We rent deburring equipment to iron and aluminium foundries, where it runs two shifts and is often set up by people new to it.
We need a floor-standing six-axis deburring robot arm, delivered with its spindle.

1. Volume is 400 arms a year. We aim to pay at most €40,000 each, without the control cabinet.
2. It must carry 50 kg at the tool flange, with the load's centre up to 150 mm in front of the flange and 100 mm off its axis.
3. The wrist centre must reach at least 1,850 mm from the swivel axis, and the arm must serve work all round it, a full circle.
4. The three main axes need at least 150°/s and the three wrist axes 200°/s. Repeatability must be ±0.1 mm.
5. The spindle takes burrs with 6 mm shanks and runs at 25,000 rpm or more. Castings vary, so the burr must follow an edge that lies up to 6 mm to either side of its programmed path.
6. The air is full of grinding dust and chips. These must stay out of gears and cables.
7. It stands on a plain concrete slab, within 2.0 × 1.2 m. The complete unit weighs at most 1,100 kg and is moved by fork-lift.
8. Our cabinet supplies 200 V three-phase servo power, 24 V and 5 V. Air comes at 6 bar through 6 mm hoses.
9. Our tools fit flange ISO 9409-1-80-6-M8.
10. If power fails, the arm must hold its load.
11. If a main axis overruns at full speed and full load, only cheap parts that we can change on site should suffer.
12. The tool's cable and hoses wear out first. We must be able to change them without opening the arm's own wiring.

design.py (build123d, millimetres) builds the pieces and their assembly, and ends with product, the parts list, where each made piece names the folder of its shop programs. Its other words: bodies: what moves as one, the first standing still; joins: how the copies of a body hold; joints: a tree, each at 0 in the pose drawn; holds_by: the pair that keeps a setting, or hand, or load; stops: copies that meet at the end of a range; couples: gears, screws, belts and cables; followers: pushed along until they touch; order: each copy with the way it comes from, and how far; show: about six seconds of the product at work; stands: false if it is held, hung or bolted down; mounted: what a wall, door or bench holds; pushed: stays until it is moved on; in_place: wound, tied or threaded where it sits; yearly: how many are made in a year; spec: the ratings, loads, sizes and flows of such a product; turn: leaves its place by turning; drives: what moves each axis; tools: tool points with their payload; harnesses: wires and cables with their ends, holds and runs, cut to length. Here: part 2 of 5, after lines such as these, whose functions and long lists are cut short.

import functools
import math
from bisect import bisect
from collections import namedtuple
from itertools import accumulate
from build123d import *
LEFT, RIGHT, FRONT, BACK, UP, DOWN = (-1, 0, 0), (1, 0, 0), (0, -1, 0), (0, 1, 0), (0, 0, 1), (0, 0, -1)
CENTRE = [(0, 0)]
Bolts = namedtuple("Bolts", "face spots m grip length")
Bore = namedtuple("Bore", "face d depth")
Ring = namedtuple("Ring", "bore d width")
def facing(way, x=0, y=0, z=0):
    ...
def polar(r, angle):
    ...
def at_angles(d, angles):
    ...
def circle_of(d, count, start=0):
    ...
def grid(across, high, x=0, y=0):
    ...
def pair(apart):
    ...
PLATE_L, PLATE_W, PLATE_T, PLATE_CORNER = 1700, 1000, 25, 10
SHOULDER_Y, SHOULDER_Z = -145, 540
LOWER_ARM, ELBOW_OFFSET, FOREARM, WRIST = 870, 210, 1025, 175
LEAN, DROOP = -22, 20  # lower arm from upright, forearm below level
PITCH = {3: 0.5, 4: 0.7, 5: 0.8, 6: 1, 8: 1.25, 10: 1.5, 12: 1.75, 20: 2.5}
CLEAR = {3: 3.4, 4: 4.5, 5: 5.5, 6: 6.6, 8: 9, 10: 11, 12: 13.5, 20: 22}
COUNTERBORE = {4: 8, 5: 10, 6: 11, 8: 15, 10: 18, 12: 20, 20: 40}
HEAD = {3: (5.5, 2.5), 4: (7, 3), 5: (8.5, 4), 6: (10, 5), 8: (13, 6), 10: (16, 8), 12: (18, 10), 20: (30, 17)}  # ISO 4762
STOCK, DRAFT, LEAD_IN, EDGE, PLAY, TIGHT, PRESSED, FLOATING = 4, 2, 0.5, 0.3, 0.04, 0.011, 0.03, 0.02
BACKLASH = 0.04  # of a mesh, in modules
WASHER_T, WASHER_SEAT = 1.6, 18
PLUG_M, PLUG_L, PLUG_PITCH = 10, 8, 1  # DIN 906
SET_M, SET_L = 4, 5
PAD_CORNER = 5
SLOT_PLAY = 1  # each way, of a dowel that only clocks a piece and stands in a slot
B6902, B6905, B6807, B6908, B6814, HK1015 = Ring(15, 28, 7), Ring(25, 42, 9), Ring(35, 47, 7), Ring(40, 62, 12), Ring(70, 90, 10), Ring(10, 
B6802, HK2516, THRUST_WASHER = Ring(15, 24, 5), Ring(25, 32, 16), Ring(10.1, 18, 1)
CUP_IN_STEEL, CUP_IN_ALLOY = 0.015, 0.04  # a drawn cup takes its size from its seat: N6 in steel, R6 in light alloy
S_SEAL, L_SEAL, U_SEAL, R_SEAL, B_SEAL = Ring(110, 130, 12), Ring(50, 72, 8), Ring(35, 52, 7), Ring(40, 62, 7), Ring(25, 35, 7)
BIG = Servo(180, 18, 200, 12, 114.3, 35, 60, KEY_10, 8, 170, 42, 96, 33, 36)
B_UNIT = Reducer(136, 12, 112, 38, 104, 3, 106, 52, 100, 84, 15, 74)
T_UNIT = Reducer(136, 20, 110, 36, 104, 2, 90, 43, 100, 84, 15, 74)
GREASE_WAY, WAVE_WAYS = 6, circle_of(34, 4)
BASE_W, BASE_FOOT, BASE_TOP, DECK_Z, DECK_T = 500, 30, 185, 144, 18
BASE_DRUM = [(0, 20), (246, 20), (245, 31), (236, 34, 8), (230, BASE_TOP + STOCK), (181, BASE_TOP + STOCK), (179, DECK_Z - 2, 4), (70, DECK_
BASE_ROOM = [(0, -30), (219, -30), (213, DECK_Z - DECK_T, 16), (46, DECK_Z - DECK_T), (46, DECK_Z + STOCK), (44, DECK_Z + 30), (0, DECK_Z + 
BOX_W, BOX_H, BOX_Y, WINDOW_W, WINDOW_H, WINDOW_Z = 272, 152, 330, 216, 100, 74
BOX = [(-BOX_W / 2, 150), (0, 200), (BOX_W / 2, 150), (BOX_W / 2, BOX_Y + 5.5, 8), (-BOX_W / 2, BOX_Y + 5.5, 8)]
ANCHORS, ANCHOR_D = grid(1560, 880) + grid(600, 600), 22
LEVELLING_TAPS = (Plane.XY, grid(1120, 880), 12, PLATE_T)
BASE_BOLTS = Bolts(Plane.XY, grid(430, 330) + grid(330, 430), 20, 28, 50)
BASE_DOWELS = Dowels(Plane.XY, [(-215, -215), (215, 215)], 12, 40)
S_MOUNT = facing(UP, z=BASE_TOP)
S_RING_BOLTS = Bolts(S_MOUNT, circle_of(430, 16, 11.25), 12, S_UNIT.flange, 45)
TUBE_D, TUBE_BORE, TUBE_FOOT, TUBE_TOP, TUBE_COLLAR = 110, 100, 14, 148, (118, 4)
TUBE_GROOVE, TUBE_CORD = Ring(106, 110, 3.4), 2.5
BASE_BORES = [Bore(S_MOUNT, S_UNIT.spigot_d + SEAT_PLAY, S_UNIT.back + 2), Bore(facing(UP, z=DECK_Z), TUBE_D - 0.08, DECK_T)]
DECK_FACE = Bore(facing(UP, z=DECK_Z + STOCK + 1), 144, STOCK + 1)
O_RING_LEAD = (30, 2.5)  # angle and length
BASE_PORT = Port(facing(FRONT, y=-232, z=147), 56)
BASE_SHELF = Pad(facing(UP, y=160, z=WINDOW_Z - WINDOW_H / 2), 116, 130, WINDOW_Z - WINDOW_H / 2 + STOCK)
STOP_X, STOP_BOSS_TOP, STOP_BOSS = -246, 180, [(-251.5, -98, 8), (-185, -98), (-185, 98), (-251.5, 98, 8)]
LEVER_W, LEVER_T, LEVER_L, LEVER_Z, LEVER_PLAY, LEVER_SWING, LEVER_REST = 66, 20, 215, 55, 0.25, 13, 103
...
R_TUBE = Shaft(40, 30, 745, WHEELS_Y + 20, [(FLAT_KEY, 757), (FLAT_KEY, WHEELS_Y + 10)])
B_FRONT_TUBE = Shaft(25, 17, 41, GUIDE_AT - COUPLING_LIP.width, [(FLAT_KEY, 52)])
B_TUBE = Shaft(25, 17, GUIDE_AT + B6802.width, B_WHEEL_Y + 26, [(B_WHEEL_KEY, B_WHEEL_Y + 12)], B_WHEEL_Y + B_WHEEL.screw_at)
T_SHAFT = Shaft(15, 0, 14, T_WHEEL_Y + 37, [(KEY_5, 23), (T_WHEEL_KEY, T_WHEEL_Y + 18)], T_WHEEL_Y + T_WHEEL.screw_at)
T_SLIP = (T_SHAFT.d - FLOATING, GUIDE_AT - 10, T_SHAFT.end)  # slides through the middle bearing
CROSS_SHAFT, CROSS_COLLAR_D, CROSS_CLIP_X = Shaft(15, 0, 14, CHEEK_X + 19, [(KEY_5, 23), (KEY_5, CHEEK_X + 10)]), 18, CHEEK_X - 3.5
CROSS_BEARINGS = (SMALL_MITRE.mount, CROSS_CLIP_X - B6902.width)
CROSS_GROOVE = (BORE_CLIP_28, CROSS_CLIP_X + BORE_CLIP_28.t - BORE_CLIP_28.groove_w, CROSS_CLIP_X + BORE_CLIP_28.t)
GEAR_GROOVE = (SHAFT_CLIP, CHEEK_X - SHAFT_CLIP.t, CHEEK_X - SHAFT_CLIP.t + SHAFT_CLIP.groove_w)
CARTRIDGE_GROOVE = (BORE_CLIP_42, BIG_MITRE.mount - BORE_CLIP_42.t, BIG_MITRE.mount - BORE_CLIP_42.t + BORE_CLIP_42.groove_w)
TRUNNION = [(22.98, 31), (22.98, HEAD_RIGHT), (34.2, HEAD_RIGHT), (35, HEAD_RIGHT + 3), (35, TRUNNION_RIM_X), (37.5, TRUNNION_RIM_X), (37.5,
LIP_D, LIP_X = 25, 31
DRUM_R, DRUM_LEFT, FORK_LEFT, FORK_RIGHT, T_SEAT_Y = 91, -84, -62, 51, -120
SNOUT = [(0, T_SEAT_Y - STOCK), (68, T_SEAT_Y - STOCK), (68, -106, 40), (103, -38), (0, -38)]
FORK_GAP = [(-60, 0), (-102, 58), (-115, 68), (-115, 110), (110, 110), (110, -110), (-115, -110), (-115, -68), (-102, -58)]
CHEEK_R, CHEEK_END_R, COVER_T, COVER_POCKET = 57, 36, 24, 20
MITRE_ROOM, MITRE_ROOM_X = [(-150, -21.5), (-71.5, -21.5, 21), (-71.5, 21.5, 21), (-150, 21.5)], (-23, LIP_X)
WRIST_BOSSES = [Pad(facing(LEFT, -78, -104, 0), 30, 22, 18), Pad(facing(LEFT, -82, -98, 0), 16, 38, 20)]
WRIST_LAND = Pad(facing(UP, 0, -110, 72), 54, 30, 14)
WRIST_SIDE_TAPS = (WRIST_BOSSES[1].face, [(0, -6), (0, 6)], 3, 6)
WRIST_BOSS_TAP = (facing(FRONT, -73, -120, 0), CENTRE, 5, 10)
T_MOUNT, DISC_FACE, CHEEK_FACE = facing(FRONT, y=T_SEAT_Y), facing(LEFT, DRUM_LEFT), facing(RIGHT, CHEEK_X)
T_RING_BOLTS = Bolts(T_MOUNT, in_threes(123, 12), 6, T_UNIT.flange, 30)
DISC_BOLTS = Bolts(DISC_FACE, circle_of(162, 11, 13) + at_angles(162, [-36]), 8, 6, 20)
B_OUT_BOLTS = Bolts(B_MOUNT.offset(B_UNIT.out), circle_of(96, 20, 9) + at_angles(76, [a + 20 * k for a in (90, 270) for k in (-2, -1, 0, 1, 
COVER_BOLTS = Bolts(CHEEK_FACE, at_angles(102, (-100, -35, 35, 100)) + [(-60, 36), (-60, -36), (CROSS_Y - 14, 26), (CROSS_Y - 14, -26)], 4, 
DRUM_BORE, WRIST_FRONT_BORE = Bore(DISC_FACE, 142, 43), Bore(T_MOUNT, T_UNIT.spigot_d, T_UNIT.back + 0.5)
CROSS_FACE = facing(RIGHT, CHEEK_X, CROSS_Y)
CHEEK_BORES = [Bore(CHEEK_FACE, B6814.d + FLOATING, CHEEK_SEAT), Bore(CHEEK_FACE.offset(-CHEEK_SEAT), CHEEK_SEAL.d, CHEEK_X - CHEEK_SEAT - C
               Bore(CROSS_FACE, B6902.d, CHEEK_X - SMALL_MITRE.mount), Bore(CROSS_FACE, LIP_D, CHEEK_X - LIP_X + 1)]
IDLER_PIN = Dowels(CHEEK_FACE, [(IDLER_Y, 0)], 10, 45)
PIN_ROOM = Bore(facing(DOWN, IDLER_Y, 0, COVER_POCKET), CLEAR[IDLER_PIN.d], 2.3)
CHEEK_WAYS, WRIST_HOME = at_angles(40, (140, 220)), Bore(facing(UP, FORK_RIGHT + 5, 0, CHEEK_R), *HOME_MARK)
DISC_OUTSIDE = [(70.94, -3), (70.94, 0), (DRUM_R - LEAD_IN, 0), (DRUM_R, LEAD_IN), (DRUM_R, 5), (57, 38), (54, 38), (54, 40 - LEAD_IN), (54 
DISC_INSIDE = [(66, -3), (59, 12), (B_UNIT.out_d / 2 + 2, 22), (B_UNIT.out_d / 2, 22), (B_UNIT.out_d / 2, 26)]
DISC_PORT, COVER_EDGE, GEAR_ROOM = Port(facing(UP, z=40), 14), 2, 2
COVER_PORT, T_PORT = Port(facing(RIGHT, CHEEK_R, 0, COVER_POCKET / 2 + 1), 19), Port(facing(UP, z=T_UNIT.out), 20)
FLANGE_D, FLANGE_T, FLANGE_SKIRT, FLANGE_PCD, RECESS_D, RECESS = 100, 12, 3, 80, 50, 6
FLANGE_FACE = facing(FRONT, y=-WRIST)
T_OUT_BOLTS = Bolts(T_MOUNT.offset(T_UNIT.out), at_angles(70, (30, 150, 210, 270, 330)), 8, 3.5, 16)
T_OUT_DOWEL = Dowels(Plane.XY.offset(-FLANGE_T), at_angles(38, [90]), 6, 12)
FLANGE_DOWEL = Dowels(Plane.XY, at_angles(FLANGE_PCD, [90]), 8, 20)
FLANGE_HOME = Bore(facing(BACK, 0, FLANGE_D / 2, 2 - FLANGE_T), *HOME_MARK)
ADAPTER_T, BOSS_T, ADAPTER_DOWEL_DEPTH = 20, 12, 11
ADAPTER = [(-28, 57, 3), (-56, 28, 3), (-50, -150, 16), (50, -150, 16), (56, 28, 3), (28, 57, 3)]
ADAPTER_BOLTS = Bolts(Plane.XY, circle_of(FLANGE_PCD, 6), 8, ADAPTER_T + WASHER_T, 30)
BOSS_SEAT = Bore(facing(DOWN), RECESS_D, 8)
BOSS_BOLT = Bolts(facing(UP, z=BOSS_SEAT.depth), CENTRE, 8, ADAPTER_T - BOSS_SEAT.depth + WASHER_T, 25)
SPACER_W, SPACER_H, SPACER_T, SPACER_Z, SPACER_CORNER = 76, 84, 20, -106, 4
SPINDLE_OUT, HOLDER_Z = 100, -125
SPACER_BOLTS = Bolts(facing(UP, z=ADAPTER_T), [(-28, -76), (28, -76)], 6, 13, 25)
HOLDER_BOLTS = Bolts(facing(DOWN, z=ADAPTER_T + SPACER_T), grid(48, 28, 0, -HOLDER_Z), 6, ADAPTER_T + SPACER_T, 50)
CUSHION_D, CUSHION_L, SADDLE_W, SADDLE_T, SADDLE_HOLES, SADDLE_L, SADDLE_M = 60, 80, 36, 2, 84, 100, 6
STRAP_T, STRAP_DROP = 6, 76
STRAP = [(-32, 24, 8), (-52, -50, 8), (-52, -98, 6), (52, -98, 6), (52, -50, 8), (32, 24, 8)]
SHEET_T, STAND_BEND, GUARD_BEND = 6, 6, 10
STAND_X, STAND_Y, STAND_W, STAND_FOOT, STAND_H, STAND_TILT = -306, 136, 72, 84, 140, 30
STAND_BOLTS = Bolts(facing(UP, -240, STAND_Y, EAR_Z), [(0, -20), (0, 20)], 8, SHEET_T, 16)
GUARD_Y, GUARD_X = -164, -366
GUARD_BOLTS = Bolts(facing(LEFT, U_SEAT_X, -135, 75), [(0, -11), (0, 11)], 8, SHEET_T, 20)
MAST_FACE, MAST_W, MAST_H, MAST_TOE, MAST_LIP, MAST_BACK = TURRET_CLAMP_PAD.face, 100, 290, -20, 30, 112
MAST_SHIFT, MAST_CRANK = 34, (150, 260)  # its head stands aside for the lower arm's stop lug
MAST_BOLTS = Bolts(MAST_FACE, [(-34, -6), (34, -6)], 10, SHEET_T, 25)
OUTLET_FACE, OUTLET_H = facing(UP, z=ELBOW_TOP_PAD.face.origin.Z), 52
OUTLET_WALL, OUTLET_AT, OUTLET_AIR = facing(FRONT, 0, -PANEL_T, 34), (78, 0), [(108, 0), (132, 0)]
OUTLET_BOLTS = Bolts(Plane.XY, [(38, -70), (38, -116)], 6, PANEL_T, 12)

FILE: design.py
# each clamp stands on its face, with the bundle along the face's y
CLAMPS = {"base": facing(UP, 0, 130, BASE_SHELF.face.origin.Z),
          "turret": Plane(MAST_FACE.location * Pos(MAST_SHIFT, MAST_LIP + SADDLE_W / 2 + 2, MAST_H)), "mast": Plane(MAST_FACE.location * facing(BACK, 0, MAST_BACK, 100).location),
          "stand": Plane(facing(RIGHT, STAND_X + SHEET_T, STAND_Y, EAR_Z + 85).location * Rot(0, 0, 90 - STAND_TILT)),
          "low": Plane(ARM_PADS[0].face.location * Pos(0, -STRAP_DROP, STRAP_T)), "high": Plane(ARM_PADS[1].face.location * Pos(0, -STRAP_DROP, STRAP_T)),
          "guard": facing(RIGHT, GUARD_X + SHEET_T, -98, 22), "elbow": facing(UP, 0, -10, ELBOW_TOP_PAD.face.origin.Z)}
CLAMP_BOLTS = {name: Bolts(face, pair(SADDLE_HOLES), SADDLE_M, SADDLE_T, 8) for name, face in CLAMPS.items()}
# from the apron to the mast the trunk's wires lie loose in a hose that they fill by 42 %; both its ends are on the turret
HOSE_BORE, HOSE_D, HOSE_BEND, HOSE_END, HOSE_BAND = CUSHION_D, 66, 75, CLAMPS["turret"].from_local_coords((0, -SADDLE_W / 2 - 4, CUSHION_D / 2)), Ring(65.4, 67, 12)
HOSE_WAY = [(0, 0, FOOT_TOP - 16), (0, 0, 345), (HOSE_END.X, 80, 480), (HOSE_END.X, 80, HOSE_END.Z), tuple(HOSE_END)]
EARTH_BOLT = Bolts(CLAMPS["base"], [(46, 62)], 6, 0.7, 12)
CLIP_D, CLIP_W, CLIP_REACH, CLIP_POST = 14, 15, 16, 25
ELBOW_CLIP = Bolts(Plane(Location((20, -160, ELBOW_TOP_PAD.face.origin.Z), (0, 0, -8))), CENTRE, 6, 2, 12)
ADAPTER_CLIP = Bolts(Plane(Location((-2, 49, ADAPTER_T), (0, 0, 68))), CENTRE, 6, 2, 12)

ON_BASE = Pos(0, 0, PLATE_T)
ON_ARM = ON_BASE * Pos(0, SHOULDER_Y, SHOULDER_Z) * Rot(LEAN, 0, 0)
ON_ELBOW = ON_ARM * Pos(0, 0, LOWER_ARM) * Rot(DROOP - LEAN, 0, 0)
ON_FOREARM = ON_ELBOW * Pos(0, -FOREARM, ELBOW_OFFSET)
ON_WRIST = ON_FOREARM * Rot(-DROOP, 0, 0)
ON_FLANGE = ON_WRIST * FLANGE_FACE.location
ON_SPINDLE = ON_WRIST * Pos(0, -WRIST - SPINDLE_OUT, HOLDER_Z)
ON_PANEL = ON_BASE * BOX_FACE.offset(GASKET_FITTED).location
ON_BOARD = ON_PANEL * Pos(BOARD_X, 0, -STANDOFF) * Rot(0, 180, 0)
ON_OUTLET = ON_ELBOW * OUTLET_FACE.location
ON_WALL = ON_OUTLET * OUTLET_WALL.location


# Features

CUT = Mode.SUBTRACT


def outline(points):
    """A closed outline; a third number rounds that corner."""
    face = Face(Wire.make_polygon([p[:2] for p in points]))
    for x, y, radius in (p for p in points if len(p) == 3):
        face = face.fillet_2d(radius, [min(face.vertices(), key=lambda v: math.hypot(v.X - x, v.Y - y))])
    return face


def rounded(length, width, radius):
    return [(x, y, radius) for x, y in grid(length, width)]


def round_body(plane, points):
    return Solid.revolve(Plane(plane.origin, x_dir=plane.x_dir, z_dir=-plane.y_dir) * outline(points), 360, Axis(plane.origin, plane.z_dir))


def turned(plane, points, mode=Mode.ADD):
    """Revolves (radius, height) about the plane's normal."""
    add(round_body(plane, points), mode=mode)


def sleeve(bore, d, start, end, mode=Mode.ADD, plane=Plane.XY):
    turned(plane, [(bore / 2, start), (d / 2, start), (d / 2, end), (bore / 2, end)], mode)


def prism(plane, points, start, end, mode=Mode.ADD):
    extrude(plane.offset(start) * outline(points), end - start, dir=plane.z_dir, mode=mode)


def drafted(plane, points, height, angle=DRAFT):
    face = (plane * outline(points)).face()
    extrude(face if face.normal_at().dot(plane.z_dir) > 0 else -face, height, taper=angle)


def pads(sizes, stock=0, angle=DRAFT):
    """Drafted bosses under their faces, with stock on top if they are to be machined."""
    flare = math.tan(math.radians(angle))
    add([Solid.make_loft([face.offset(-depth) * outline(rounded(length + 2 * flare * depth, width + 2 * flare * depth, PAD_CORNER + flare * depth)).outer_wire() for depth in (height, -stock)], ruled=True)
         for face, length, width, height in sizes])


def rods(plane, spots, d, start, end, mode=Mode.ADD):
    with Locations(*[plane.location * Pos(x, y, (start + end) / 2) for x, y in spots]):
        Cylinder(d / 2, end - start, mode=mode)


def holes(plane, spots, d, depth):
    rods(plane, spots, d, -depth, 0, CUT)


def bored(*bores):
    add([round_body(face, [(0, 0), (d / 2 + LEAD_IN, 0), (d / 2, -LEAD_IN), (d / 2, -depth), (0, -depth)]) for face, d, depth in bores], mode=CUT)


def drilled(*bores):
    for face, d, depth in bores:
        holes(face, CENTRE, d, depth)


def grooved(clip, start, end, plane=Plane.XY):
    sleeve(*sorted((clip.groove_d, 2 * clip.d - clip.groove_d)), start, end, CUT, plane)


def faced(plane, d):
    rods(plane, CENTRE, d, 0, STOCK + 1, CUT)


def thread_depth(bolts):
    return bolts.length - bolts.grip + 2 * PITCH[bolts.m]


def tapped(*sets):
    """Blind threads (face, spots, size, depth), each with its core hole two pitches deeper."""
    cutters = []
    for face, spots, m, depth in sets:
        core, floor = (m - PITCH[m]) / 2, -depth - 2 * PITCH[m]
        hole = round_body(Plane.XY, [(0, 0), (m / 2, 0), (m / 2, -depth), (core, -depth), (core, floor), (0, floor)])
        cutters += [face.location * Pos(x, y) * hole for x, y in spots]
    add(cutters, mode=CUT)


def tap_for(*sets):
    tapped(*[(bolts.face, bolts.spots, bolts.m, thread_depth(bolts)) for bolts in sets])


def clear_for(bolts, counterbore=0):
    rods(bolts.face, bolts.spots, CLEAR[bolts.m], 0, bolts.grip, CUT)
    if counterbore:
        rods(bolts.face, bolts.spots, COUNTERBORE[bolts.m], bolts.grip, bolts.grip + counterbore, CUT)


def under_washers(bolts):
    return bolts.face.offset(bolts.grip - WASHER_T)


def dowel_holes(dowels):
    rods(dowels.face, dowels.spots, dowels.d, -dowels.length / 2 - 1, dowels.length / 2 + 1, CUT)


def slot_outline(dowels):
    """The last dowel's slot points at what centres the piece: the other dowel, or the spigot."""
    (x0, y0), (x, y) = [*CENTRE, *dowels.spots][-2:]
    with BuildSketch(mode=Mode.PRIVATE) as slot:
        with Locations((x, y)):
            SlotCenterToCenter(2 * SLOT_PLAY, dowels.d, rotation=math.degrees(math.atan2(y - y0, x - x0)))
    return slot.sketch


def dowel_slot(dowels):
    extrude(dowels.face * slot_outline(dowels), dowels.length / 2 + 1, dir=dowels.face.z_dir, mode=CUT)


def break_edges(part, *planes):
    """Chamfers the outlines of the faces that lie in these planes."""
    for plane in planes:
        level = [face for face in part.faces().filter_by(plane) if abs(plane.to_local_coords(face.center()).Z) < 0.01]
        chamfer([edge for face in level for edge in face.outer_wire().edges()], LEAD_IN)


def hex_socket(plane, flats, depth):
    prism(plane, circle_of(flats / math.cos(math.pi / 6), 6), -depth, 0, CUT)


def sunk_heads(plane, spots, m):
    """Cap screws that belong to a bought unit."""
    head, key = HEAD[m]
    holes(plane, spots, head + 1, m - 1)
    rods(plane, spots, head, 1 - m, 1)
    for x, y in spots:
        hex_socket(Plane(plane.location * Pos(x, y, 1)), key, m / 2)


def grease_ports(*ports):
    core, end = (PLUG_M - PLUG_PITCH) / 2, -PLUG_L - 3
    add([round_body(face, [(0, 0), (PLUG_M / 2, 0), (PLUG_M / 2, end), (core, end), (core, -depth), (0, -depth - 0.6 * core)]) for face, depth in ports], mode=CUT)


def keyway_reach(bore, key):
    return bore / 2 - key.sunk + key.height + 0.3


def hub_keyway(bore, key, start, end):
    prism(Plane.XY, grid(keyway_reach(bore, key), key.width, keyway_reach(bore, key) / 2), start, end, CUT)


def key_seat(d, key, middle):
    return Plane((d / 2 - key.sunk, 0, middle), x_dir=UP, z_dir=RIGHT)


def shaft_keyway(d, key, middle):
    with BuildSketch(key_seat(d, key, middle), mode=Mode.PRIVATE) as slot:
        SlotOverall(key.length, key.width)
    extrude(slot.sketch, key.height, mode=CUT)


def half_tooth(module, teeth, radius):
    """Half the angle of a 20 degree involute tooth at that radius."""
    pitch, pressure = module * teeth / 2, math.radians(20)
    roll = math.acos(min(1, pitch * math.cos(pressure) / radius))
    return math.degrees((math.pi - BACKLASH) * module / (4 * pitch) + math.tan(pressure) - pressure - math.tan(roll) + roll)


@functools.cache
def tooth_outline(module, teeth):
    pitch = module * teeth / 2
    root, tip = pitch - 1.25 * module, pitch + module
    base = max(pitch * math.cos(math.radians(20)), root + 0.3 * module)
    flank = [(r, half_tooth(module, teeth, r)) for r in (base, (base + tip) / 2, tip)]
    foot, edges = flank[0][1] + math.degrees(0.1 * module / root), []
    for angle in (360 * k / teeth for k in range(teeth)):
        rising, falling = [polar(r, angle - a) for r, a in flank], [polar(r, angle + a) for r, a in flank[::-1]]
        edges += [Edge.make_line(polar(root, angle - foot), rising[0]), Edge.make_three_point_arc(*rising), Edge.make_line(rising[2], falling[0]), Edge.make_three_point_arc(*falling),
                  Edge.make_line(falling[2], polar(root, angle + foot)), Edge.make_line(polar(root, angle + foot), polar(root, angle + 360 / teeth - foot))]
    return Face(Wire(edges))


def toothed(module, teeth, start, end):
    extrude(Pos(0, 0, start) * tooth_outline(module, teeth), end - start, dir=UP)


def section(x, y0, y1, half, power):
    """A full oval across X, with draft to both sides of its parting at z = 0."""
    y, wide, edges = (y0 + y1) / 2, (y1 - y0) / 2, []
    lean = math.tan(math.radians(DRAFT)) * half
    for high in (half, -half):
        turns = [k * math.pi / 400 for k in range(401)]
        rise = [abs(math.sin(t)) ** (2 / power) if 0 < k < 400 else 0 for k, t in enumerate(turns)]
        fine = [Vector(x, y + (wide - lean * r) * math.copysign(abs(math.cos(t)) ** (2 / power), math.cos(t)), high * r) for t, r in zip(turns, rise)]
        run = [0, *accumulate((b - a).length for a, b in zip(fine, fine[1:]))]
        spots = [(bisect(run, s := run[-1] * k / 12) - 1, s) for k in range(1, 12)]
        points = [fine[0], *(fine[i] + (fine[i + 1] - fine[i]) * ((s - run[i]) / (run[i + 1] - run[i])) for i, s in spots), fine[-1]]
        ways = [Vector(0, -lean, way * high).normalized() * (run[-1] / 12) for way in (1, -1)]
        edges.append(Edge.make_spline(points, ways, parameters=list(range(13)), scale=False))
    return Wire(edges)


def even(rows, count=24):
    """Rows at even steps, on curves through the given ones that never overshoot them."""
    steps = [b[0] - a[0] for a, b in zip(rows, rows[1:])]
    rates = [[(v - u) / h for u, v in zip(a, b)] for a, b, h in zip(rows, rows[1:], steps)]
    slopes = [rates[0], *([2 * p * q / (p + q) if p * q > 0 else 0 for p, q in zip(a, b)] for a, b in zip(rates, rates[1:])), rates[-1]]
    out = []
    for i in range(count):
        s, k = i * sum(steps) / (count - 1), 0
        while k < len(steps) - 1 and s > steps[k]:
            s, k = s - steps[k], k + 1
        t, h = s / steps[k], steps[k]
        out.append([(1 + 2 * t) * (1 - t) ** 2 * a + t * (1 - t) ** 2 * h * p + t * t * (3 - 2 * t) * b + t * t * (t - 1) * h * q for a, b, p, q in zip(rows[k], rows[k + 1], slopes[k], slopes[k + 1])])
    return out


def flowing(rows, plane):
    add(Solid.make_loft([plane * section(*row) for row in even(rows)]))


ABOUT_X, ABOUT_Y = facing(RIGHT), facing(BACK)
ABOUT_SHOULDER, ABOUT_ELBOW, ABOUT_ROLL = facing(RIGHT, 0, SHOULDER_Y, SHOULDER_Z), facing(RIGHT, z=LOWER_ARM), facing(BACK, z=ELBOW_OFFSET)
ALONG_ARM, ALONG_FOREARM = Plane((0, 0, 0), x_dir=UP, z_dir=BACK), Plane((0, 0, 0), x_dir=BACK, z_dir=DOWN)


# Base

def make_floor_plate():
    with BuildPart() as plate:
        prism(Plane.XY, rounded(PLATE_L, PLATE_W, PLATE_CORNER), -PLATE_T, 0)
        break_edges(plate, Plane.XY)
        bored(*[Bore(facing(UP, x, y), ANCHOR_D, PLATE_T) for x, y in ANCHORS])
        holes(*LEVELLING_TAPS)
        holes(Plane.XY, BASE_BOLTS.spots, BASE_BOLTS.m, PLATE_T)
        holes(Plane.XY, BASE_DOWELS.spots, BASE_DOWELS.d, PLATE_T)
    return plate.part


def base_outside():
    with BuildPart() as outside:
        drafted(facing(UP, z=-STOCK), rounded(BASE_W, BASE_W, 30), BASE_FOOT + STOCK)
        fillet(outside.faces().sort_by(Axis.Z)[-1].edges(), 3)
        drafted(facing(UP, z=-STOCK), BOX, BOX_H + STOCK, 1.2)
        drafted(facing(UP, z=-STOCK), STOP_BOSS, STOP_BOSS_TOP + STOCK, 1.2)
        turned(Plane.XY, BASE_DRUM)
    return outside.part


def base_room():
    with BuildPart() as bosses:
        pads([BASE_SHELF, PIVOT_BOSS])
    with BuildPart() as room:
        turned(Plane.XY, BASE_ROOM)
        add(bosses.part, mode=CUT)
        prism(BOX_FACE, rounded(WINDOW_W, WINDOW_H, PANEL_CORNER), -160, 30)
    return room.part


def make_base():
    with BuildPart() as base:
        add(base_outside())
        add(base_room(), mode=CUT)
        split(bisect_by=Plane.XY, keep=Keep.TOP)
        split(bisect_by=BOX_FACE, keep=Keep.BOTTOM)
        split(bisect_by=STOP_FACE, keep=Keep.BOTTOM)
        faced(S_MOUNT, BASE_W)
        bored(DECK_FACE, *BASE_BORES)
        (deck, seat, _), (angle, lead) = BASE_BORES[1], O_RING_LEAD
        turned(deck, [(0, 0), (seat / 2 + lead * math.tan(math.radians(angle)), 0), (seat / 2, -lead), (0, -lead)], CUT)
        clear_for(BASE_BOLTS, STOCK)
        rods(Plane.XY, BASE_DOWELS.spots, BASE_DOWELS.d, 0, BASE_FOOT, CUT)
        dowel_slot(BASE_DOWELS)
        tap_for(S_RING_BOLTS, PANEL_BOLTS, REST_BOLTS)
        holes(STOP_FACE, CENTRE, PIVOT_M, PIVOT_WALL)
        bored(PIVOT_SEAT)
        drilled(BASE_HOME)
        grease_ports(BASE_PORT)
        holes(CLAMPS["base"], CLAMP_BOLTS["base"].spots + EARTH_BOLT.spots, SADDLE_M, BASE_SHELF.height)
    return base.part


def lever_outline():
    edge = [(LEVER_W / 2, 0), (LEVER_W / 2, LEVER_TAPER[0]), (LEVER_TIP_W / 2, LEVER_TAPER[1]), (LEVER_TIP_W / 2, LEVER_L)]
    with BuildSketch(mode=Mode.PRIVATE) as lever:
        Circle(LEVER_W / 2)
        Polygon(*edge, *[(-x, y) for x, y in edge[::-1]], align=None)
    return lever.sketch


def make_s_stop_lever():
    with BuildPart() as lever:
        extrude(lever_outline(), LEVER_T, dir=UP)
        rods(Plane.XY, CENTRE, PIVOT_D + LEVER_PLAY, 0, LEVER_T, CUT)
    return lever.part


def cable_tube_outline():
    r, collar = TUBE_D / 2, TUBE_COLLAR[0] / 2
    return [(r - 1, -TUBE_FOOT), (r, 2 - TUBE_FOOT), (r, 0), (collar, 0), (collar, TUBE_COLLAR[1]), (r, TUBE_COLLAR[1]), (r, TUBE_TOP - 3), (r - 1, TUBE_TOP)]


def cable_tube_bore():
    r = TUBE_BORE / 2
    return [(r + 2, TUBE_TOP), (r, TUBE_TOP - 3), (r, 3 - TUBE_FOOT), (r + 2, -TUBE_FOOT)]


def make_cable_tube():
    with BuildPart() as tube:
        turned(Plane.XY, cable_tube_outline() + cable_tube_bore())
        sleeve(TUBE_GROOVE.bore, TUBE_GROOVE.d + 1, -(TUBE_FOOT + TUBE_GROOVE.width) / 2, -(TUBE_FOOT - TUBE_GROOVE.width) / 2, CUT)
    return tube.part


def make_connector_plate():
    with BuildPart() as plate:
        prism(Plane.XY, rounded(PANEL_W, PANEL_H, PANEL_CORNER), 0, PANEL_T)
        face = Plane.XY.offset(PANEL_T)
        holes(face, PANEL_BOLTS.spots, CLEAR[PANEL_BOLTS.m], PANEL_T)
        prism(facing(UP, *HAN_AT), rounded(*HAN_CUT, HAN_CORNER), 0, PANEL_T, CUT)
        holes(face, HAN_BOLTS.spots, HAN_BOLTS.m, PANEL_T)
        holes(face, [TOOL_SOCKET_AT], TOOL_SOCKET_M + BULKHEAD_PLAY, PANEL_T)
        holes(face, [ENCODER_SOCKET_AT], ENCODER_SOCKET_M + BULKHEAD_PLAY, PANEL_T)
        holes(face, AIR_SPOTS, AIR_M + BULKHEAD_PLAY, PANEL_T)
        holes(face, STANDOFF_SPOTS, BOARD_BOLTS.m, PANEL_T)
    return plate.part


def make_gasket():
    with BuildPart() as gasket:
        prism(Plane.XY, rounded(PANEL_W, PANEL_H, PANEL_CORNER), 0, GASKET_T)
        prism(Plane.XY, rounded(WINDOW_W, WINDOW_H, PANEL_CORNER), 0, GASKET_T, CUT)
        rods(Plane.XY, PANEL_BOLTS.spots, CLEAR[PANEL_BOLTS.m], 0, GASKET_T, CUT)
    return gasket.part


def make_encoder_board():
    with BuildPart() as board:
        prism(Plane.XY, grid(BOARD_W, BOARD_H), 0, BOARD_T)
        rods(Plane.XY, BOARD_HOLES, 3.2, 0, BOARD_T, CUT)
        rods(facing(UP, *CELL_AT), CELL_PEGS, CELL_PEG_D, 0, BOARD_T, CUT)
    return board.part


# Turret

def turret_outside(stock=0):
    with BuildPart() as upright:
        prism(ABOUT_X, UPRIGHT, RING_LEFT + 1, RING_RIGHT - 1)
        fillet([e for f in upright.faces().filter_by(Axis.X) for e in f.edges() if e.center().Z > FOOT_TOP], 4)
    with BuildPart() as outside:
        drafted(facing(UP, z=FOOT_Z - STOCK), FOOT, FOOT_TOP - FOOT_Z + STOCK)
        fillet(outside.faces().sort_by(Axis.Z)[-1].edges(), 3)
        add(upright.part)
        turned(ABOUT_SHOULDER, [(0, RING_LEFT), (RING_R, RING_LEFT, 4), (RING_R, RING_RIGHT, 4), (0, RING_RIGHT)])
        loft([facing(RIGHT, x) * outline([foot, (foot[0] + GUSSET_T, foot[1]), (top[0] + GUSSET_T, top[1], 5), (*top, 5)]) for x, foot, top in GUSSET])
        prism(ABOUT_X, TOP_LUG, *TOP_LUG_X)
        turned(facing(UP, S_MOTOR_X, S_MOTOR_Y), PEDESTAL)
        pads([L_MOTOR_PAD, S_MOTOR_PAD, TURRET_CLAMP_PAD, BUFFER_POST, *EAR_PADS], stock)
        pads(TURRET_BOSSES)
        prism(ABOUT_X, L_POST, *L_POST_X)
    return outside.part


def turret_casting(stock=0):
    with BuildPart() as casting:
        add(turret_outside(stock))
        turned(ABOUT_SHOULDER, RING_ROOM, CUT)
        turned(facing(UP, S_MOTOR_X, S_MOTOR_Y), PEDESTAL_ROOM, CUT)
        prism(ABOUT_X, UPRIGHT_POCKET, L_SEAT_X + 30, RING_RIGHT + 1, CUT)
        rods(Plane.XY, CENTRE, TURRET_CORED_D, FOOT_Z - STOCK, FOOT_TOP, CUT)
    return casting.part


def make_turret():
    with BuildPart() as turret:
        add(turret_casting())
        split(bisect_by=facing(UP, z=FOOT_Z), keep=Keep.TOP)
        bored(*TURRET_UNDER_BORES, *TURRET_LEFT_BORES, *TURRET_RIGHT_BORES, TURRET_TOP_BORE)
        clear_for(S_OUT_BOLTS, 12)
        dowel_holes(S_OUT_DOWELS)
        dowel_slot(S_OUT_DOWELS)
        tap_for(L_RING_BOLTS, L_MOTOR_BOLTS, LEFT_BRACKET_BOLTS, RIGHT_BRACKET_BOLTS, STAND_BOLTS, MAST_BOLTS, APRON_BOLTS)
        holes(*S_MOTOR_BOLTS[:3], S_MOTOR_PAD.height)
        tapped(*BOSS_TAPS)
        for taps in FOOT_TAPS:
            holes(*taps)
        drilled(S_RISER, TURRET_HOME)
        grease_ports(TURRET_PORT, S_PORT)
        rods(ABOUT_X, TOP_LUG_HOLES, CLEAR[6], *TOP_LUG_X, CUT)
    return turret.part


def apron_outline():
    with BuildSketch(mode=Mode.PRIVATE) as apron:
        RectangleRounded(APRON_W, APRON_W, APRON_CORNER)
        Circle((HOSE_D - APRON_GRIP) / 2, mode=CUT)
    return apron.sketch


def make_tube_apron():
    """Grips the foot of the trunk's hose, and closes the cable tube against chips."""
    with BuildPart() as apron:
        extrude(apron_outline(), GASKET_T, dir=UP)
        clear_for(APRON_BOLTS._replace(face=Plane.XY))
    return apron.part


def make_apron_frame():
    with BuildPart() as frame:
        prism(Plane.XY, rounded(APRON_W, APRON_W, APRON_CORNER), 0, FRAME_T)
        rods(Plane.XY, CENTRE, FRAME_BORE, 0, FRAME_T, CUT)
        clear_for(APRON_BOLTS._replace(face=Plane.XY))
    return frame.part


def bracket_tilts(size):
    """Turns about Y that bring a bracket's outward cut faces up: top, corner, side and bottom."""
    return [-math.copysign(angle, size.outer) for angle in (0, 45, 90, 180)]


def uppermost(part, tilt):
    up = Axis.Z.located(Rot(0, -tilt, 0))
    return part.faces().filter_by(up).group_by(up)[-1]


def fork_bracket(size, bolts, notch=None, wall_end=None):
    way, side = math.copysign(1, size.up), math.copysign(1, size.outer)
    t, r, top = BRACKET_T, BRACKET_BEND, EAR_Z + BRACKET_T
    with BuildPart() as bracket:
        prism(ABOUT_X, [(size.up, size.top), (size.up, EAR_Z, r + t), (size.down + way * t, EAR_Z, r), (size.down + way * t, EAR_Z - BRACKET_DROP),
                        (size.down, EAR_Z - BRACKET_DROP), (size.down, top, r + t), (size.up - way * t, top, r), (size.up - way * t, size.top)], *sorted((size.inner, size.outer)))
        flange = facing(FRONT, y=size.up - way * t / 2)
        prism(flange, [(size.outer, size.top), (size.outer - side * BRACKET_CORNER, size.top), (size.outer, size.top - BRACKET_CORNER)], -t, t, CUT)
        if notch:
            prism(Plane.XY, notch, EAR_Z, size.top, CUT)
        if wall_end:
            x, start = size.inner, size.up + r + t + BRACKET_RELIEF
            prism(Plane.XY, [(x, size.up), (x + r + t, size.up), (x + r + t, wall_end + BRACKET_RELIEF), (x, wall_end + BRACKET_RELIEF)], EAR_Z, top + r, CUT)
            prism(facing(FRONT), [(x, size.top), (x, EAR_Z, r + t), (x + 2 * r, EAR_Z), (x + 2 * r, top), (x + t, top, r), (x + t, size.top)], -wall_end, -start)
            prism(ABOUT_X, [(size.up + t + 1, top + r), (start, top + r), (start, size.top), (size.up + t + 1, size.top)], x, x + t)
        chamfer([edge for tilt in bracket_tilts(size) for face in uppermost(bracket.part, tilt) for edge in face.edges() if edge.length > t + 1], LEAD_IN)
        clear_for(bolts)
    return bracket.part


def make_left_bracket():
    return fork_bracket(LEFT_BRACKET, LEFT_BRACKET_BOLTS, BRACKET_NOTCH)


def make_right_bracket():
    return fork_bracket(RIGHT_BRACKET, RIGHT_BRACKET_BOLTS, wall_end=BRACKET_WALL_END)

# Lower arm

def lower_arm_outside(stock=0):
    with BuildPart() as outside:
        flowing(BEAM, ALONG_ARM)
        prism(facing(FRONT), HUB_MOUTH, -HUB_R, HUB_R, CUT)
        turned(ABOUT_X, HUB)
        flowing(RIDGE, ALONG_ARM)
        turned(ABOUT_ELBOW, TOP_HUB)
        drafted(facing(FRONT), STOP_LUG, STOP_LUG_X, 1.5)
        extrude(facing(FRONT, z=LOWER_ARM) * outline(U_LUG), U_LUG_T / 2, both=True, taper=DRAFT)
        drafted(facing(BACK), [(-x, *rest) for x, *rest in L_LUG], L_LUG_T, 1.5)
        rods(ABOUT_X, HUB_BOSSES, HUB_BOSS_D, HUB_LEFT - HUB_BOSS_H, HUB_LEFT + HUB_BOSS_D)
        pads(ARM_PADS, stock, 12)
    return outside.part


def lower_arm_room():
    with BuildPart() as room:
        flowing(BEAM_ROOM, ALONG_ARM)
        turned(ABOUT_X, HUB_RECESS)
        turned(ABOUT_ELBOW, TOP_RECESS)
    return room.part


def lower_arm_casting(outside):
    with BuildPart() as casting:
        add(outside)
        add(lower_arm_room(), mode=CUT)
        turned(ABOUT_X, HUB_DISH, CUT)
        turned(ABOUT_ELBOW, TOP_DISH, CUT)
    return casting.part


def make_lower_arm():
    with BuildPart() as arm:
        add(lower_arm_casting(lower_arm_outside()))
        bored(*ARM_BORES)
        clear_for(L_OUT_BOLTS, STOCK)
        clear_for(U_OUT_BOLTS, STOCK)
        for bolts in ARM_PAD_BOLTS:
            holes(bolts.face, bolts.spots, bolts.m, ARM_PAD_THREAD)
        with BuildSketch(L_PAD_SEAT.face):
            SlotOverall(L_PAD_SEAT.width, L_PAD_SEAT.length, rotation=90)
        extrude(amount=L_PAD_SEAT.height, mode=CUT)
        clear_for(L_PAD_BOLTS)
        tapped(HUB_TAPS)
        drilled(*ARM_HOMES)
        grease_ports(*ARM_PORTS)
    return arm.part


# Elbow

def case_loft(points, taper):
    loft([ABOUT_ROLL.offset(y) * outline([tuple(v * share for v in p) for p in points]) for y, share in taper], ruled=True)


def neck_loft(rows, radius):
    loft([facing(FRONT, NECK_X, y, (low + NECK_TOP) / 2) * outline(rounded(width, NECK_TOP - low, radius)) for y, width, low in rows], ruled=True)


def u_ear_outline():
    seat = U_EAR_PLANE.to_local_coords(U_BUFFER_SEATS[1].origin)
    flank = [(seat.X + u, seat.Y + v, 4) for u, v in at_angles(U_SEAT_W, (U_EAR_SPREAD + 180, U_EAR_SPREAD))] + [(U_EAR_R, seat.Y, 4)]
    return [(x, -y, r) for x, y, r in flank] + flank[::-1]


def elbow_outside(stock=0):
    with BuildPart() as outside:
        case_loft(CASE, ELBOW_TAPER)
        neck_loft(NECK, 24)
        turned(ABOUT_X, U_BARREL)
        turned(ABOUT_ROLL, R_BARREL)
        prism(ABOUT_X, GUARD_EAR, U_SEAT_X - STOCK, -50)
        prism(U_EAR_PLANE, u_ear_outline(), *U_EAR_X[:2])
        prism(U_EAR_PLANE, U_EAR_ROOT, *U_EAR_X[1:])
        pads([ELBOW_LUG, U_PORT_BOSS, ELBOW_MARK_PAD, *ELBOW_BOSSES])
        pads([ELBOW_TOP_PAD], stock)
    return outside.part


def elbow_room():
    with BuildPart() as room:
        case_loft(CASE_ROOM, ELBOW_ROOM_TAPER)
        neck_loft(NECK_ROOM, 16)
        turned(ABOUT_X, U_ROOM)
        turned(ABOUT_ROLL, SEAL_BOSS, CUT)
        prism(ABOUT_X, FEED_RIB, -FEED_RIB_W / 2, FEED_RIB_W / 2, CUT)
        for points in (R_ROOM, R_WAY, R_CUP):
            turned(ABOUT_ROLL, points)
    return room.part


def elbow_casting(stock=0):
    with BuildPart() as casting:
        add(elbow_outside(stock))
        add(elbow_room(), mode=CUT)
        turned(ABOUT_X, U_CUP, CUT)
    return casting.part


def make_elbow_housing():
    with BuildPart() as elbow:
        add(elbow_casting())
        prism(CASE_FACE, grid(*CASE_FACE_SIZE), 0, STOCK, CUT)
        split(bisect_by=R_MOUNT, keep=Keep.BOTTOM)
        faced(U_MOUNT, U_FACE_D)
        prism(ABOUT_X, GUARD_EAR, U_SEAT_X - STOCK, U_SEAT_X, CUT)
        faced(U_MOTOR, U_MOTOR_FACE_D)
        break_edges(elbow, U_MOTOR, ELBOW_TOP_PAD.face)
        bored(*ELBOW_LEFT_BORES, ELBOW_RIGHT_BORE, *ELBOW_FRONT_BORES, *ELBOW_BACK_BORES)
        tap_for(U_RING_BOLTS, U_MOTOR_BOLTS, R_RING_BOLTS, CASE_BOLTS, GUARD_BOLTS, CLAMP_BOLTS["elbow"], ELBOW_CLIP, RETAINER_BOLTS, OUTLET_BOLTS._replace(face=OUTLET_FACE))
        tapped(*ELBOW_TAPS, *U_BUFFER_TAPS)
        drilled(*ELBOW_HOMES)
        dowel_holes(CASE_DOWELS)
        grease_ports(*ELBOW_PORTS)
    return elbow.part


def make_bearing_retainer():
    with BuildPart() as retainer:
        sleeve(RETAINER.bore, RETAINER.d, 0, RETAINER.width)
        clear_for(RETAINER_BOLTS._replace(face=Plane.XY))
    return retainer.part


def gear_case_casting():
    parting = facing(FRONT, 0, MOTORS_Y + STOCK, ELBOW_OFFSET)
    with BuildPart() as casting:
        prism(parting, CASE, 0, MOTORS_Y - ELBOW_BACK + 2 * STOCK)
        draft(casting.faces().sort_by(Axis.Y)[1:-1], parting, CASE_DRAFT)
    return casting.part


def gear_case_room():
    with BuildPart() as room:
        with BuildSketch(ABOUT_ROLL.offset(CASE_FLOOR)) as trefoil:
            Circle(CASE_WHEEL_D / 2)
            with Locations(*WRIST_MOTOR_SPOTS.values()):
                Circle(CASE_LOBE_D / 2)
            fillet([v for v in trefoil.vertices() if abs(math.hypot(v.X, v.Y) - CASE_WHEEL_D / 2) < 0.01 and abs(v.Y) > 0.01], 12)
        extrude(amount=ELBOW_BACK - STOCK - CASE_FLOOR)
        fillet(room.faces().sort_by(Axis.Y)[-1].edges(), 2)
    return room.part


def make_gear_case():
    with BuildPart() as case:
        add(gear_case_casting())
        add(gear_case_room(), mode=CUT)
        split(bisect_by=CASE_FACE, keep=Keep.TOP)
        split(bisect_by=MOTOR_FACE, keep=Keep.BOTTOM)
        break_edges(case, MOTOR_FACE, CASE_FACE)
        bored(*CASE_BORES)
        clear_for(CASE_BOLTS)
        rods(under_washers(CASE_BOLTS), CASE_BOLTS.spots, WASHER_SEAT, 0, MOTORS_Y, CUT)
        dowel_holes(CASE_DOWELS)
        dowel_slot(CASE_DOWELS)
        tap_for(WRIST_MOTOR_BOLTS)
        grease_ports(*CASE_PORTS)
    return case.part


# Forearm

def forearm_outside(stock=0):
    with BuildPart() as outside:
        flowing(TUBE, ALONG_FOREARM)
        turned(ABOUT_Y, FOREARM_FLANGE)
        turned(ABOUT_X, FOREARM_HEAD)
        for angle in range(0, 360, 90):
            thick = SIDE_RIB_T if angle % 180 else TOP_RIB_T
            with BuildPart(mode=Mode.PRIVATE) as rib:
                prism(ABOUT_X, RIB, -thick / 2, thick / 2)
                fillet([e for f in rib.faces().filter_by(Axis.X) for e in f.edges() if e.center().Z > 55 and e.center().Y < RIB[-1][0] - 1], 6)
            add(rib.part, rotation=(0, angle, 0))
        pads(FOREARM_PADS, stock, 16)
        for pad in FOREARM_PADS:
            loft([facing(UP, 0, pad.face.origin.Y, z) * outline(rounded(*size)) for z, *size in PAD_BLEND])
        pads([FOREARM_MARK_PAD], angle=30)
    return outside.part


def forearm_head_room():
    with BuildPart() as room:
        turned(ABOUT_X, HEAD_ROOM)
        turned(ABOUT_Y, HEAD_THROAT)
    return room.part


def forearm_casting(outside):
    with BuildPart() as casting:
        add(outside)
        turned(ABOUT_Y, FOREARM_ROOM, CUT)
        add(forearm_head_room(), mode=CUT)
    return casting.part


def make_forearm():
    with BuildPart() as forearm:
        add(forearm_casting(forearm_outside()))
        break_edges(forearm, FOREARM_PADS[0].face)
        faced(B_MOUNT, B_UNIT.flange_d + 2)
        faced(TRUNNION_FACE, 2 * HEAD_R + 2)
        bored(*FOREARM_FRONT_BORES, FOREARM_LEFT_BORE, FOREARM_RIGHT_BORE, FOREARM_BACK_BORE, STEADY_SEAT)
        clear_for(R_OUT_BOLTS)
        dowel_slot(R_OUT_DOWELS)
        with BuildSketch(under_washers(R_OUT_BOLTS)):
            for angle in SEAT_ANGLES:
                SlotArc(Edge.make_circle(SEAT_R, start_angle=angle - SEAT_SWING, end_angle=angle + SEAT_SWING), SEAT_D)
        extrude(amount=SEAT_DEPTH, mode=CUT)
        tap_for(TRUNNION_BOLTS)
        tapped(B_RING_TAPS, *FOREARM_TAPS)
        holes(*LOCK_TAP)
        drilled(*FOREARM_HOMES)
        grease_ports(HEAD_PORT)
    return forearm.part


def cartridge_outline():
    (front, back), r = CARTRIDGE_Y, (CARTRIDGE_D - FLOATING) / 2
    return [(r - LEAD_IN, front), (r, front + LEAD_IN), (r, back - 2 * LEAD_IN), (r - 2 * LEAD_IN, back)]


def cartridge_bore():
    (front, back), seat, seal, shoulder = CARTRIDGE_Y, B6905.d / 2, B_SEAL.d / 2, BIG_MITRE.mount + B6905.width
    return [(seat + EDGE, front), (seat, front + EDGE), (seat, shoulder), (seal + LEAD_IN, shoulder), (seal, shoulder + 3 * LEAD_IN), (seal, B_SEAL_Y), (CARTRIDGE_LIP / 2, B_SEAL_Y), (CARTRIDGE_LIP / 2, back)]


def make_bearing_cartridge():
    with BuildPart() as cartridge:
        turned(Plane.XY, cartridge_outline() + cartridge_bore()[::-1])
        grooved(*CARTRIDGE_GROOVE)
        sleeve(LOCK_GROOVE.bore, LOCK_GROOVE.d, LOCK_Y - LOCK_GROOVE.width / 2, LOCK_Y + LOCK_GROOVE.width / 2, CUT)
    return cartridge.part


def make_steady():
    with BuildPart() as steady:
        sleeve(HK2516.d - CUP_IN_ALLOY, STEADY_SEAT.d + STEADY_TIGHT, 0, HK2516.width)
        chamfer(steady.edges().filter_by(GeomType.CIRCLE), LEAD_IN)
    return steady.part


# Wrist

def cheek_outline(plane):
    slope = math.degrees(math.acos((CHEEK_R - CHEEK_END_R) / CROSS_Y))
    (x0, y0), (x1, y1) = polar(CHEEK_R, slope), polar(CHEEK_END_R, slope)
    with BuildSketch(plane, mode=Mode.PRIVATE) as cheek:
        with BuildLine():
            ThreePointArc((x0, -y0), (CHEEK_R, 0), (x0, y0))
            Line((x0, y0), (CROSS_Y + x1, y1))
            ThreePointArc((CROSS_Y + x1, y1), (CROSS_Y - CHEEK_END_R, 0), (CROSS_Y + x1, -y1))
            Line((CROSS_Y + x1, -y1), (x0, -y0))
        make_face()
    return cheek.sketch


def wrist_casting():
    with BuildPart() as casting:
        turned(ABOUT_Y, SNOUT)
        split(bisect_by=DISC_FACE.offset(-1), keep=Keep.BOTTOM)
        split(bisect_by=CHEEK_FACE.offset(STOCK), keep=Keep.BOTTOM)
        prism(ABOUT_X, FORK_GAP, FORK_RIGHT, 2 * CHEEK_X, CUT)
        turned(ABOUT_X, [(0, DRUM_LEFT - STOCK), (DRUM_R, DRUM_LEFT - STOCK), (DRUM_R, FORK_LEFT, 8), (0, FORK_LEFT)])
        extrude(cheek_outline(facing(RIGHT, FORK_RIGHT)), CHEEK_X + STOCK - FORK_RIGHT, dir=RIGHT)
        pads(WRIST_BOSSES)
        pads([WRIST_LAND], angle=20)
        split(bisect_by=T_MOUNT.offset(STOCK), keep=Keep.BOTTOM)
        prism(ABOUT_X, FORK_GAP, FORK_LEFT, FORK_RIGHT, CUT)
        rods(ABOUT_X, CENTRE, DRUM_BORE.d - 2 * STOCK, DRUM_LEFT - STOCK, DRUM_LEFT + DRUM_BORE.depth - STOCK, CUT)
        rods(ABOUT_X, CENTRE, CHEEK_BORES[2].d - 2 * STOCK, FORK_RIGHT, CHEEK_X + STOCK, CUT)
        prism(ABOUT_X, MITRE_ROOM, *MITRE_ROOM_X, CUT)
    return casting.part


def make_wrist_body():
    with BuildPart() as wrist:
        add(wrist_casting())
        for face in (T_MOUNT, DISC_FACE, CHEEK_FACE):
            split(bisect_by=face, keep=Keep.BOTTOM)
        bored(DRUM_BORE, WRIST_FRONT_BORE, *CHEEK_BORES)
        tap_for(T_RING_BOLTS, DISC_BOLTS, COVER_BOLTS)
        holes(CHEEK_FACE, IDLER_PIN.spots, IDLER_PIN.d - PRESSED, CHEEK_X - FORK_RIGHT)
        grooved(*CROSS_GROOVE, facing(RIGHT, y=CROSS_Y))
        holes(CROSS_FACE, CHEEK_WAYS, GREASE_WAY, CHEEK_X - LIP_X)
        tapped(WRIST_BOSS_TAP, WRIST_SIDE_TAPS)
        drilled(WRIST_HOME)
    return wrist.part


def make_side_disc():
    with BuildPart() as disc:
        top, floor = DISC_OUTSIDE[-1][1], DISC_INSIDE[-1][1]
        turned(Plane.XY, [*DISC_OUTSIDE, (0, top), (0, floor), *DISC_INSIDE[::-1]])
        clear_for(DISC_BOLTS._replace(face=Plane.XY), top)
        clear_for(B_OUT_BOLTS._replace(face=Plane.XY.offset(floor)), top)
        grease_ports(DISC_PORT)
    return disc.part


GEAR_ROOMS = [((y, 0), gear.steps[gear.rim][0] + 2 * GEAR_ROOM) for y, gear in ((0, FIRST_GEAR), (IDLER_Y, IDLER), (CROSS_Y, LAST_GEAR))]


def make_cheek_cover():
    with BuildPart() as cover:
        extrude(cheek_outline(Plane.XY), COVER_T, dir=UP)
        chamfer(cover.faces().sort_by(Axis.Z)[-1].edges(), COVER_EDGE)
        for spot, d in GEAR_ROOMS:
            rods(Plane.XY, [spot], d, 0, COVER_POCKET, CUT)
        clear_for(COVER_BOLTS._replace(face=Plane.XY), COVER_T)
        drilled(PIN_ROOM)
        grease_ports(COVER_PORT)
    return cover.part


def make_trunnion():
    with BuildPart() as trunnion:
        turned(Plane.XY, [(LIP_D / 2, LIP_X), *TRUNNION, (B6902.d / 2, SMALL_MITRE.mount), (LIP_D / 2, SMALL_MITRE.mount)])
        chamfer([trunnion.faces().sort_by(Axis.Z)[0].outer_wire().edge(), *trunnion.faces().sort_by(Axis.Z)[-1].edges()], LEAD_IN)
        grooved(*CROSS_GROOVE)
        clear_for(TRUNNION_BOLTS._replace(face=Plane.XY.offset(HEAD_RIGHT)), CHEEK_X)
    return trunnion.part


def make_tool_flange():
    with BuildPart() as flange:
        sleeve(0, FLANGE_D, -FLANGE_T - FLANGE_SKIRT, 0)
        chamfer(flange.edges().filter_by(GeomType.CIRCLE), LEAD_IN)
        bored(Bore(Plane.XY, RECESS_D, RECESS), Bore(facing(DOWN, z=-FLANGE_T - FLANGE_SKIRT), T_UNIT.out_d, FLANGE_SKIRT))
        holes(Plane.XY, CENTRE, RECESS_D / 2, FLANGE_T)
        holes(Plane.XY, ADAPTER_BOLTS.spots, ADAPTER_BOLTS.m, FLANGE_T)
        holes(Plane.XY, FLANGE_DOWEL.spots, FLANGE_DOWEL.d, FLANGE_T)
        dowel_slot(T_OUT_DOWEL)
        drilled(FLANGE_HOME)
        clear_for(T_OUT_BOLTS._replace(face=Plane.XY.offset(-FLANGE_T)), FLANGE_T)
    return flange.part


# Gears and shafts

def gear_length(gear, steps=None):
    return sum(length for _, length in gear.steps[:steps])


def gear_blank(gear):
    for k, (d, _) in enumerate(gear.steps):
        if k == gear.rim:
            toothed(gear.module, gear.teeth, gear_length(gear, k), gear_length(gear, k + 1))
        else:
            sleeve(0, d, gear_length(gear, k), gear_length(gear, k + 1))


def gear_bore(gear):
    r, top = gear.bore / 2, gear_length(gear)
    mouth = (gear.seat.d + FLOATING) / 2 if gear.seat else r
    step = [(radius, top - gear.seat.width - END_FLOAT) for radius in (mouth, r)] if gear.seat else []
    return [(mouth + EDGE, top), (mouth, top - EDGE), *step, (r, EDGE), (r + EDGE, 0)]


def hub_thread(gear):
    return WHEEL_SCREW[0] if gear.journal else SET_M


def spur_gear(gear):
    with BuildPart() as wheel:
        gear_blank(gear)
        turned(Plane.XY, [(0, 0), (0, gear_length(gear)), *gear_bore(gear)], CUT)
        if gear.key:
            hub_keyway(gear.bore, gear.key, 0, gear_length(gear))
        if gear.screw_at:
            rods(facing(BACK, z=gear.screw_at), CENTRE, hub_thread(gear), 0, gear.module * gear.teeth, CUT)
    return wheel.part


def make_s_pinion():
    top = gear_length(S_PINION)
    with BuildPart() as pinion:
        gear_blank(S_PINION)
        chamfer(pinion.faces().filter_by(Axis.Z).sort_by_distance((B6908.bore / 2, 0, gear_length(S_PINION, 2)))[0].outer_wire().edges(), LEAD_IN)
        bored(Bore(Plane.XY.offset(top), S_PINION.bore, BIG.shaft))
        hub_keyway(S_PINION.bore, S_PINION.key, top - BIG.shaft + S_KEYWAY_SHORT, top)
        holes(Plane.XY.offset(top), CENTRE, CLEAR[BIG.end_m], top)
        rods(Plane.XY, CENTRE, COUNTERBORE[BIG.end_m], 0, S_SCREW_SEAT, CUT)
    return pinion.part


def make_r_pinion():
    return spur_gear(PINIONS["R"])


def make_b_pinion():
    return spur_gear(PINIONS["B"])


def make_t_pinion():
    return spur_gear(PINIONS["T"])


def make_r_wheel():
    return spur_gear(R_WHEEL)


def make_b_wheel():
    return spur_gear(B_WHEEL)


def make_t_wheel():
    return spur_gear(T_WHEEL)


def make_first_cheek_gear():
    return spur_gear(FIRST_GEAR)


def make_idler():
    return spur_gear(IDLER)


def make_last_cheek_gear():
    return spur_gear(LAST_GEAR)


def dimple(size):
    return Bore(facing(BACK, 0, size.d / 2, size.dimple), DIMPLE_D, DIMPLE_DEPTH)


def drive_shaft(size, steps=()):
    """steps: diameter, from and to of what is thicker or thinner than the rest."""
    with BuildPart() as shaft:
        sleeve(size.bore, size.d, size.start, size.end)
        for d, start, end in steps:
            sleeve(*sorted((d, size.d)), start, end, Mode.ADD if d > size.d else CUT)
        ends = shaft.faces().sort_by(Axis.Z)
        chamfer([face.outer_wire().edge() for face in (ends[0], ends[-1])], EDGE)
        for key, middle in size.keys:
            shaft_keyway(size.d, key, middle)
        if size.dimple:
            drilled(dimple(size))
    return shaft.part


def make_r_tube():
    return drive_shaft(R_TUBE)

def make_b_front_tube():
    return drive_shaft(B_FRONT_TUBE, [B_SHOULDER])


def make_b_tube():
    """Its mouth is countersunk, to bear on the middle bearing's outer ring alone."""
    r = COUPLING_LIP.bore / 2
    with BuildPart() as tube:
        add(drive_shaft(B_TUBE))
        turned(Plane.XY.offset(B_TUBE.start), [(0, 0), (r, 0), (0, r)], CUT)
    return tube.part


def coupling_bore():
    (front, back), socket, lip, seat = COUPLING_Y, (B_TUBE.d - COUPLING_TIGHT) / 2, COUPLING_LIP.bore / 2, B6802.d / 2
    return [(socket + LEAD_IN, front), (socket, front + 3 * LEAD_IN), (socket, B_FRONT_TUBE.end), (lip, B_FRONT_TUBE.end),
            (lip, GUIDE_AT), (seat, GUIDE_AT), (seat, B_TUBE.start), (socket, B_TUBE.start), (socket, back - 3 * LEAD_IN), (socket + LEAD_IN, back)]


def make_tube_coupling():
    with BuildPart() as coupling:
        turned(Plane.XY, [*coupling_bore(), *[(COUPLING_D / 2, y) for y in COUPLING_Y[::-1]]])
        chamfer(coupling.edges().filter_by(GeomType.CIRCLE).group_by(SortBy.RADIUS)[-1], 2 * LEAD_IN)
    return coupling.part


def make_t_shaft():
    return drive_shaft(T_SHAFT, [T_SHOULDER, T_SLIP])


def make_cross_shaft():
    with BuildPart() as shaft:
        add(drive_shaft(CROSS_SHAFT))
        sleeve(0, CROSS_COLLAR_D, CROSS_BEARINGS[0] + B6902.width, CROSS_BEARINGS[1])
        grooved(*GEAR_GROOVE)
    return shaft.part


# Tool mount

def make_adapter():
    with BuildPart() as adapter:
        prism(Plane.XY, ADAPTER, 0, ADAPTER_T)
        break_edges(adapter, Plane.XY, Plane.XY.offset(ADAPTER_T))
        rods(Plane.XY, ADAPTER_BOLTS.spots + CENTRE, CLEAR[ADAPTER_BOLTS.m], 0, ADAPTER_T, CUT)
        bored(BOSS_SEAT)
        rods(Plane.XY, FLANGE_DOWEL.spots, FLANGE_DOWEL.d, 0, ADAPTER_DOWEL_DEPTH, CUT)
        clear_for(HOLDER_BOLTS)
        tap_for(SPACER_BOLTS, ADAPTER_CLIP)
    return adapter.part


def make_centring_boss():
    with BuildPart() as boss:
        sleeve(0, RECESS_D - PLAY, -BOSS_T, 0)
        chamfer(boss.edges().filter_by(GeomType.CIRCLE), LEAD_IN)
        holes(Plane.XY, CENTRE, BOSS_BOLT.m, BOSS_T)
    return boss.part


def make_spacer():
    with BuildPart() as spacer:
        prism(facing(UP, 0, SPACER_Z, ADAPTER_T), rounded(SPACER_W, SPACER_H, 4), 0, SPACER_T)
        clear_for(SPACER_BOLTS, SPACER_T)
        clear_for(HOLDER_BOLTS)
    return spacer.part


# Harness brackets

def make_clamp_strap():
    with BuildPart() as strap:
        prism(Plane.XY, STRAP, 0, STRAP_T)
        clear_for(ARM_PAD_BOLTS[0]._replace(face=Plane.XY))
        holes(facing(UP, 0, -STRAP_DROP, STRAP_T), pair(SADDLE_HOLES), SADDLE_M, STRAP_T)
    return strap.part


def make_clamp_stand():
    t, r = SHEET_T, STAND_BEND
    with BuildPart() as stand:
        prism(facing(FRONT, STAND_X, STAND_Y, EAR_Z), [(0, 0, r + t), (STAND_FOOT, 0), (STAND_FOOT, t), (t, t, r), (t, STAND_H), (0, STAND_H)], -STAND_W / 2, STAND_W / 2)
        clear_for(STAND_BOLTS)
        holes(CLAMPS["stand"], pair(SADDLE_HOLES), SADDLE_M, t)
    return stand.part
